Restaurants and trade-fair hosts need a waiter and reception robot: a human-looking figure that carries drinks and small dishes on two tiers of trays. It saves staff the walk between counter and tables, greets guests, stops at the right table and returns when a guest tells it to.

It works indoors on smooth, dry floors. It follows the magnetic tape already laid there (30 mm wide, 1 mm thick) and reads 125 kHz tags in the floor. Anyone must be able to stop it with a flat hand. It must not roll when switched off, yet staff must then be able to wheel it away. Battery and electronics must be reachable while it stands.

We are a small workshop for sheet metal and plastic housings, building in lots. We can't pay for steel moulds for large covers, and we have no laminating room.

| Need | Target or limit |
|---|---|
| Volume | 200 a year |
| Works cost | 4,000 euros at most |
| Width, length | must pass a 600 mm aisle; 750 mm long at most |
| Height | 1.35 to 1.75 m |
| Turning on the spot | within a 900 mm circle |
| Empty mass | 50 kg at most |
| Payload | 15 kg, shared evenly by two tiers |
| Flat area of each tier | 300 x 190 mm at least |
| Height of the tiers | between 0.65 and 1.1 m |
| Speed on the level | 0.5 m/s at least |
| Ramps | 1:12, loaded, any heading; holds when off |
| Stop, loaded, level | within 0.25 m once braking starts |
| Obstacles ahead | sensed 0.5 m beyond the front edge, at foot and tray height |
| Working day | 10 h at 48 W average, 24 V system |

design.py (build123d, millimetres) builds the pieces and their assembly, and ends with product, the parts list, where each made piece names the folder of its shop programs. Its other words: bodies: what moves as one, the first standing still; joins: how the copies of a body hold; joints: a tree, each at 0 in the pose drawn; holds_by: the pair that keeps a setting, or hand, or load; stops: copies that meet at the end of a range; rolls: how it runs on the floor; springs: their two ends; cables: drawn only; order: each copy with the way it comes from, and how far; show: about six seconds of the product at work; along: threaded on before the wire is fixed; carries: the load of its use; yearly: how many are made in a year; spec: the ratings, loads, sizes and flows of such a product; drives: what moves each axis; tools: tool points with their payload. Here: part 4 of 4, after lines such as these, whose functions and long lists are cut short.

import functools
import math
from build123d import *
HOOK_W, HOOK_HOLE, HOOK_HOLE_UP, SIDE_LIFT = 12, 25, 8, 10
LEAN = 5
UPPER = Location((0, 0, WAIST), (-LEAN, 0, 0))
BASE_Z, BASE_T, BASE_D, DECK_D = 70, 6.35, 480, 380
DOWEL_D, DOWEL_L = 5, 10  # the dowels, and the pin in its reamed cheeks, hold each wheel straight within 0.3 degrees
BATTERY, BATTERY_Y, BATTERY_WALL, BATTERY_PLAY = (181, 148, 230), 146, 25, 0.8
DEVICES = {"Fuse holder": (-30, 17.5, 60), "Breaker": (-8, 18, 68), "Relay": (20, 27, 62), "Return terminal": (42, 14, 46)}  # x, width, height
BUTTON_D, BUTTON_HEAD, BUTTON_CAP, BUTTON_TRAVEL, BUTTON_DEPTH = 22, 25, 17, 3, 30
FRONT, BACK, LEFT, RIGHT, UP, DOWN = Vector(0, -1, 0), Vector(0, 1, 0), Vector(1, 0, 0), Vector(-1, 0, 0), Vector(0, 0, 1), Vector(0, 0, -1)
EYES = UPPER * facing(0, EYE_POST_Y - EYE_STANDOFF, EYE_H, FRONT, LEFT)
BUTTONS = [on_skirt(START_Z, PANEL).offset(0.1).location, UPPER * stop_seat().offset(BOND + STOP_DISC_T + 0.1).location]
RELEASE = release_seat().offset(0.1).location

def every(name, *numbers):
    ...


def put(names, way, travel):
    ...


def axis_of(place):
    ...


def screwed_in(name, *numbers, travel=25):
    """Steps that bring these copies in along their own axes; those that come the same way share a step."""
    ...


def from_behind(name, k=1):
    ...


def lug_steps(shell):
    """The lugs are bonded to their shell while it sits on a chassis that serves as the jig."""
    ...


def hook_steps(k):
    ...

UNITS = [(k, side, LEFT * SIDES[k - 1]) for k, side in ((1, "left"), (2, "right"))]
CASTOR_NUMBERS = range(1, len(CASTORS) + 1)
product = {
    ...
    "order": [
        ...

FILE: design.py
        {"group": "rail", "steps": [{"put": every("Mounting rail")}, *(put(every(name), LEFT, 130) for name in DEVICES)]},
        {"group": "speaker", "steps": [{"put": every("Speaker ring")}, from_behind("Loudspeaker")]},
        *({"group": lug, "steps": [{"put": [lug]}, put([nut], UP, 10)]} for lug, nut in zip(every("Lower lug"), every("Lug nut"))),
        {"group": "skirt", "steps": [
            {"put": every("Skirt front")},
            *(step for name in ("Toe sensor", "Shoe sensor") for k in (1, 2) for step in (*screwed_in(name, k, travel=35), from_behind(name + " nut", k))),
            *screwed_in("Sensor wedge", 1), *screwed_in("Range sensor", travel=45), *screwed_in("Sensor wedge", 2, travel=45), from_behind("Range sensor nut"),
            put(every("Button body") + every("Button cap"), axis_of(BUTTONS[0]), 45), from_behind("Button nut"),
            put(["@speaker"], BACK, 40), put(every("Waist strip"), BACK, 30), put(every("Waistband"), BACK, 40),
            put(every("Release body") + every("Release cap"), axis_of(RELEASE), 35), from_behind("Release nut"),
            *(from_behind("Hatch nut", k) for k in range(1, 5)), *lug_steps("Skirt front"), *lug_steps("Waistband")]},
        {"group": "left side", "steps": [{"put": every("Skirt left")}, *screwed_in("Charging socket"), from_behind("Charging socket nut"), put(every("Back strip"), FRONT, 20), *hook_steps(1), *lug_steps("Skirt left")]},
        {"group": "right side", "steps": [{"put": every("Skirt right")}, *hook_steps(2), *lug_steps("Skirt right")]},
        {"group": "neck", "steps": [{"put": every("Neck socket")}, put(every("Neck saddle"), axis_of(UPPER), 70)]},
        {"group": "torso", "steps": [
            {"put": every("Torso back")}, put(every("Stop disc"), axis_of(BUTTONS[1]), 20), put(every("Stop body") + every("Stop cap"), axis_of(BUTTONS[1]), 45), from_behind("Stop nut"),
            put(["@neck"], FRONT.rotate(Axis.X, -LEAN), 90), put(every("Left seam strip") + every("Right seam strip"), FRONT.rotate(Axis.X, -LEAN), 30), put(every("Torso front"), FRONT.rotate(Axis.X, -LEAN), 60),
            put(every("Left flash"), FRONT + LEFT, 30), put(every("Right flash"), FRONT + RIGHT, 30)]},
        {"group": "spigot", "steps": [{"put": every("Neck spigot")}, *screwed_in("Eye bracket"), *screwed_in("Eye bracket screw")]},
        {"group": "head", "steps": [{"put": every("Head")}, put(["@spigot"], -axis_of(UPPER), 150), *screwed_in("Eye standoff", travel=80), *screwed_in("Eye board", travel=60), *screwed_in("Board screw", 15, 16, travel=60),
                                    put(every("Visor"), axis_of(EYES), 70)]},
        {"group": "rack", "steps": [{"put": every("Lower support")}, put(every("Left bracket"), LEFT, 60), put(every("Right bracket"), RIGHT, 60), *screwed_in("Shelf screw"),
                                    *(put(every("Key case", k) + every("Key face", k), out, 20) for k, _, out in UNITS), *screwed_in("Key screw")]},
        {"group": "upper support", "steps": [{"put": every("Upper support")}, put(every("Tray sensor"), DOWN, 20), *screwed_in("Tray sensor screw")]},
        {"put": every("Base plate")}, put(every("Fork dowel"), UP, 20), put(["@" + lug for lug in every("Lower lug", 4, 5, 6, 7)], UP, 20), *screwed_in("Skirt screw", 4, 5, 6, 7),
        *(put([f"Castor {part}-{k}" for part in ("plate", "fork", "wheel")], DOWN, 20) for k in CASTOR_NUMBERS), *screwed_in("Castor screw", travel=75),
        put(["@tape sensor 1", "@tape sensor 2"], DOWN, 20), *screwed_in("Tape bracket screw"), *screwed_in("Tag standoff"), *screwed_in("Tag reader"), *screwed_in("Tag reader screw"),
        put(every("Battery tray"), UP, 30), *screwed_in("Tray screw"), put(every("Battery pad"), UP, 30), put(every("Buffer", 3, 4), UP, 20), *screwed_in("Buffer screw", 3, 4),
        put(every("Low pillar"), UP, 20), *screwed_in("Pillar screw", 1, 2, 3, 4, 5),
        *({"put": [f"@drive {k}"], "path": [list(DOWN * (DOWEL_L - BASE_T + 1)), list(out * 230)]} for k, _, out in UNITS), *screwed_in("Fork screw"), put(every("Suspension spring"), UP, 20),
        put(["@deck"], UP, 40), *screwed_in("Pillar screw", 6), *screwed_in("Stud"),
        put(every("Main board") + every("Driver board"), UP, 30), *screwed_in("Board screw", *range(1, 15)), put(every("High pillar"), UP, 30),
        put(every("Top deck"), BACK, 360), *screwed_in("Pillar screw", 7, 8, 9, 10), *screwed_in("Collar screw"), *screwed_in("Cable bush", 5, 6, 7, 8), *screwed_in("Lug pin"),
        put(["@rail"], UP, 20), *screwed_in("Rail screw"),
        put(every("Radio module") + every("Voice module"), UP, 30), *screwed_in("Module screw"),
        put(["@skirt"], UP, 1250), *screwed_in("Skirt screw", 1, 2, 3),
        put(["@torso"], UP, 340), *screwed_in("Socket screw", travel=90), *(put([f"@arm {k}"], out, 150) for k, _, out in UNITS), *screwed_in("Shoulder screw", travel=90),
        put(["@head"], axis_of(UPPER), 30), *screwed_in("Nape screw"),
        put(["@rack"], FRONT, 200), put(["@upper support"], UP, 40), *screwed_in("Rack screw"), put(every("Inline plug", 1, 2), DOWN, 20),
        {"put": every("Battery"), "path": [[0, 0, BATTERY_WALL + 5], [0, 200, 0]]}, {"put": ["@keeper"], "path": [[0, 0, 75], [0, 140, 0]]}, *screwed_in("Keeper screw"),
        *({"put": [f"@{side} side"], "path": [list(UP * SIDE_LIFT + out * 0.4), list(out * 280)]} for _, side, out in UNITS), *screwed_in("Side screw"),
        put(every("Hatch"), BACK, 40), *screwed_in("Hatch screw"),
        {"put": every("Lower tray"), "path": [[0, 0, 20], [0, -280, 0]]}, {"put": every("Upper tray"), "path": [[0, 0, 20], [0, -250, 0]]},
        put(every("Tin", 1, 2), UP, 30), put(every("Tin", 3), UP, 30), {"put": every("Charger"), "path": [[0, 0, 25], [0, -160, 0]]},
    ],
    # Nothing looks backward, so it travels forward only, and turns on the spot; it backs away from a table at a creep of 0.1 m/s
    "show": [{"move": {"start button": BUTTON_TRAVEL}, "seconds": 0.4}, {"light": True, "seconds": 0.4}, {"move": {"roll": 800}, "seconds": 2.6}, {"light": True, "seconds": 0.8},
             {"move": {f"castor {k}": 180 for k in CASTOR_NUMBERS}, "seconds": 0.6}, {"move": {"roll": 690}, "seconds": 1.6}],
    # Service, with the robot standing: after the hatch and four screws the sides lift off their hooks, the left one's lead is parted at the charging plug, and battery and boards are free.
    # Pulling the link fuse makes everything dead. The visor's tape is parted with a thread to reach the eye board.
    "spec": {"size": [508, 670, 1550], "grams": 40000, "volts": 24, "watts": 48, "run_hours": 10},
}
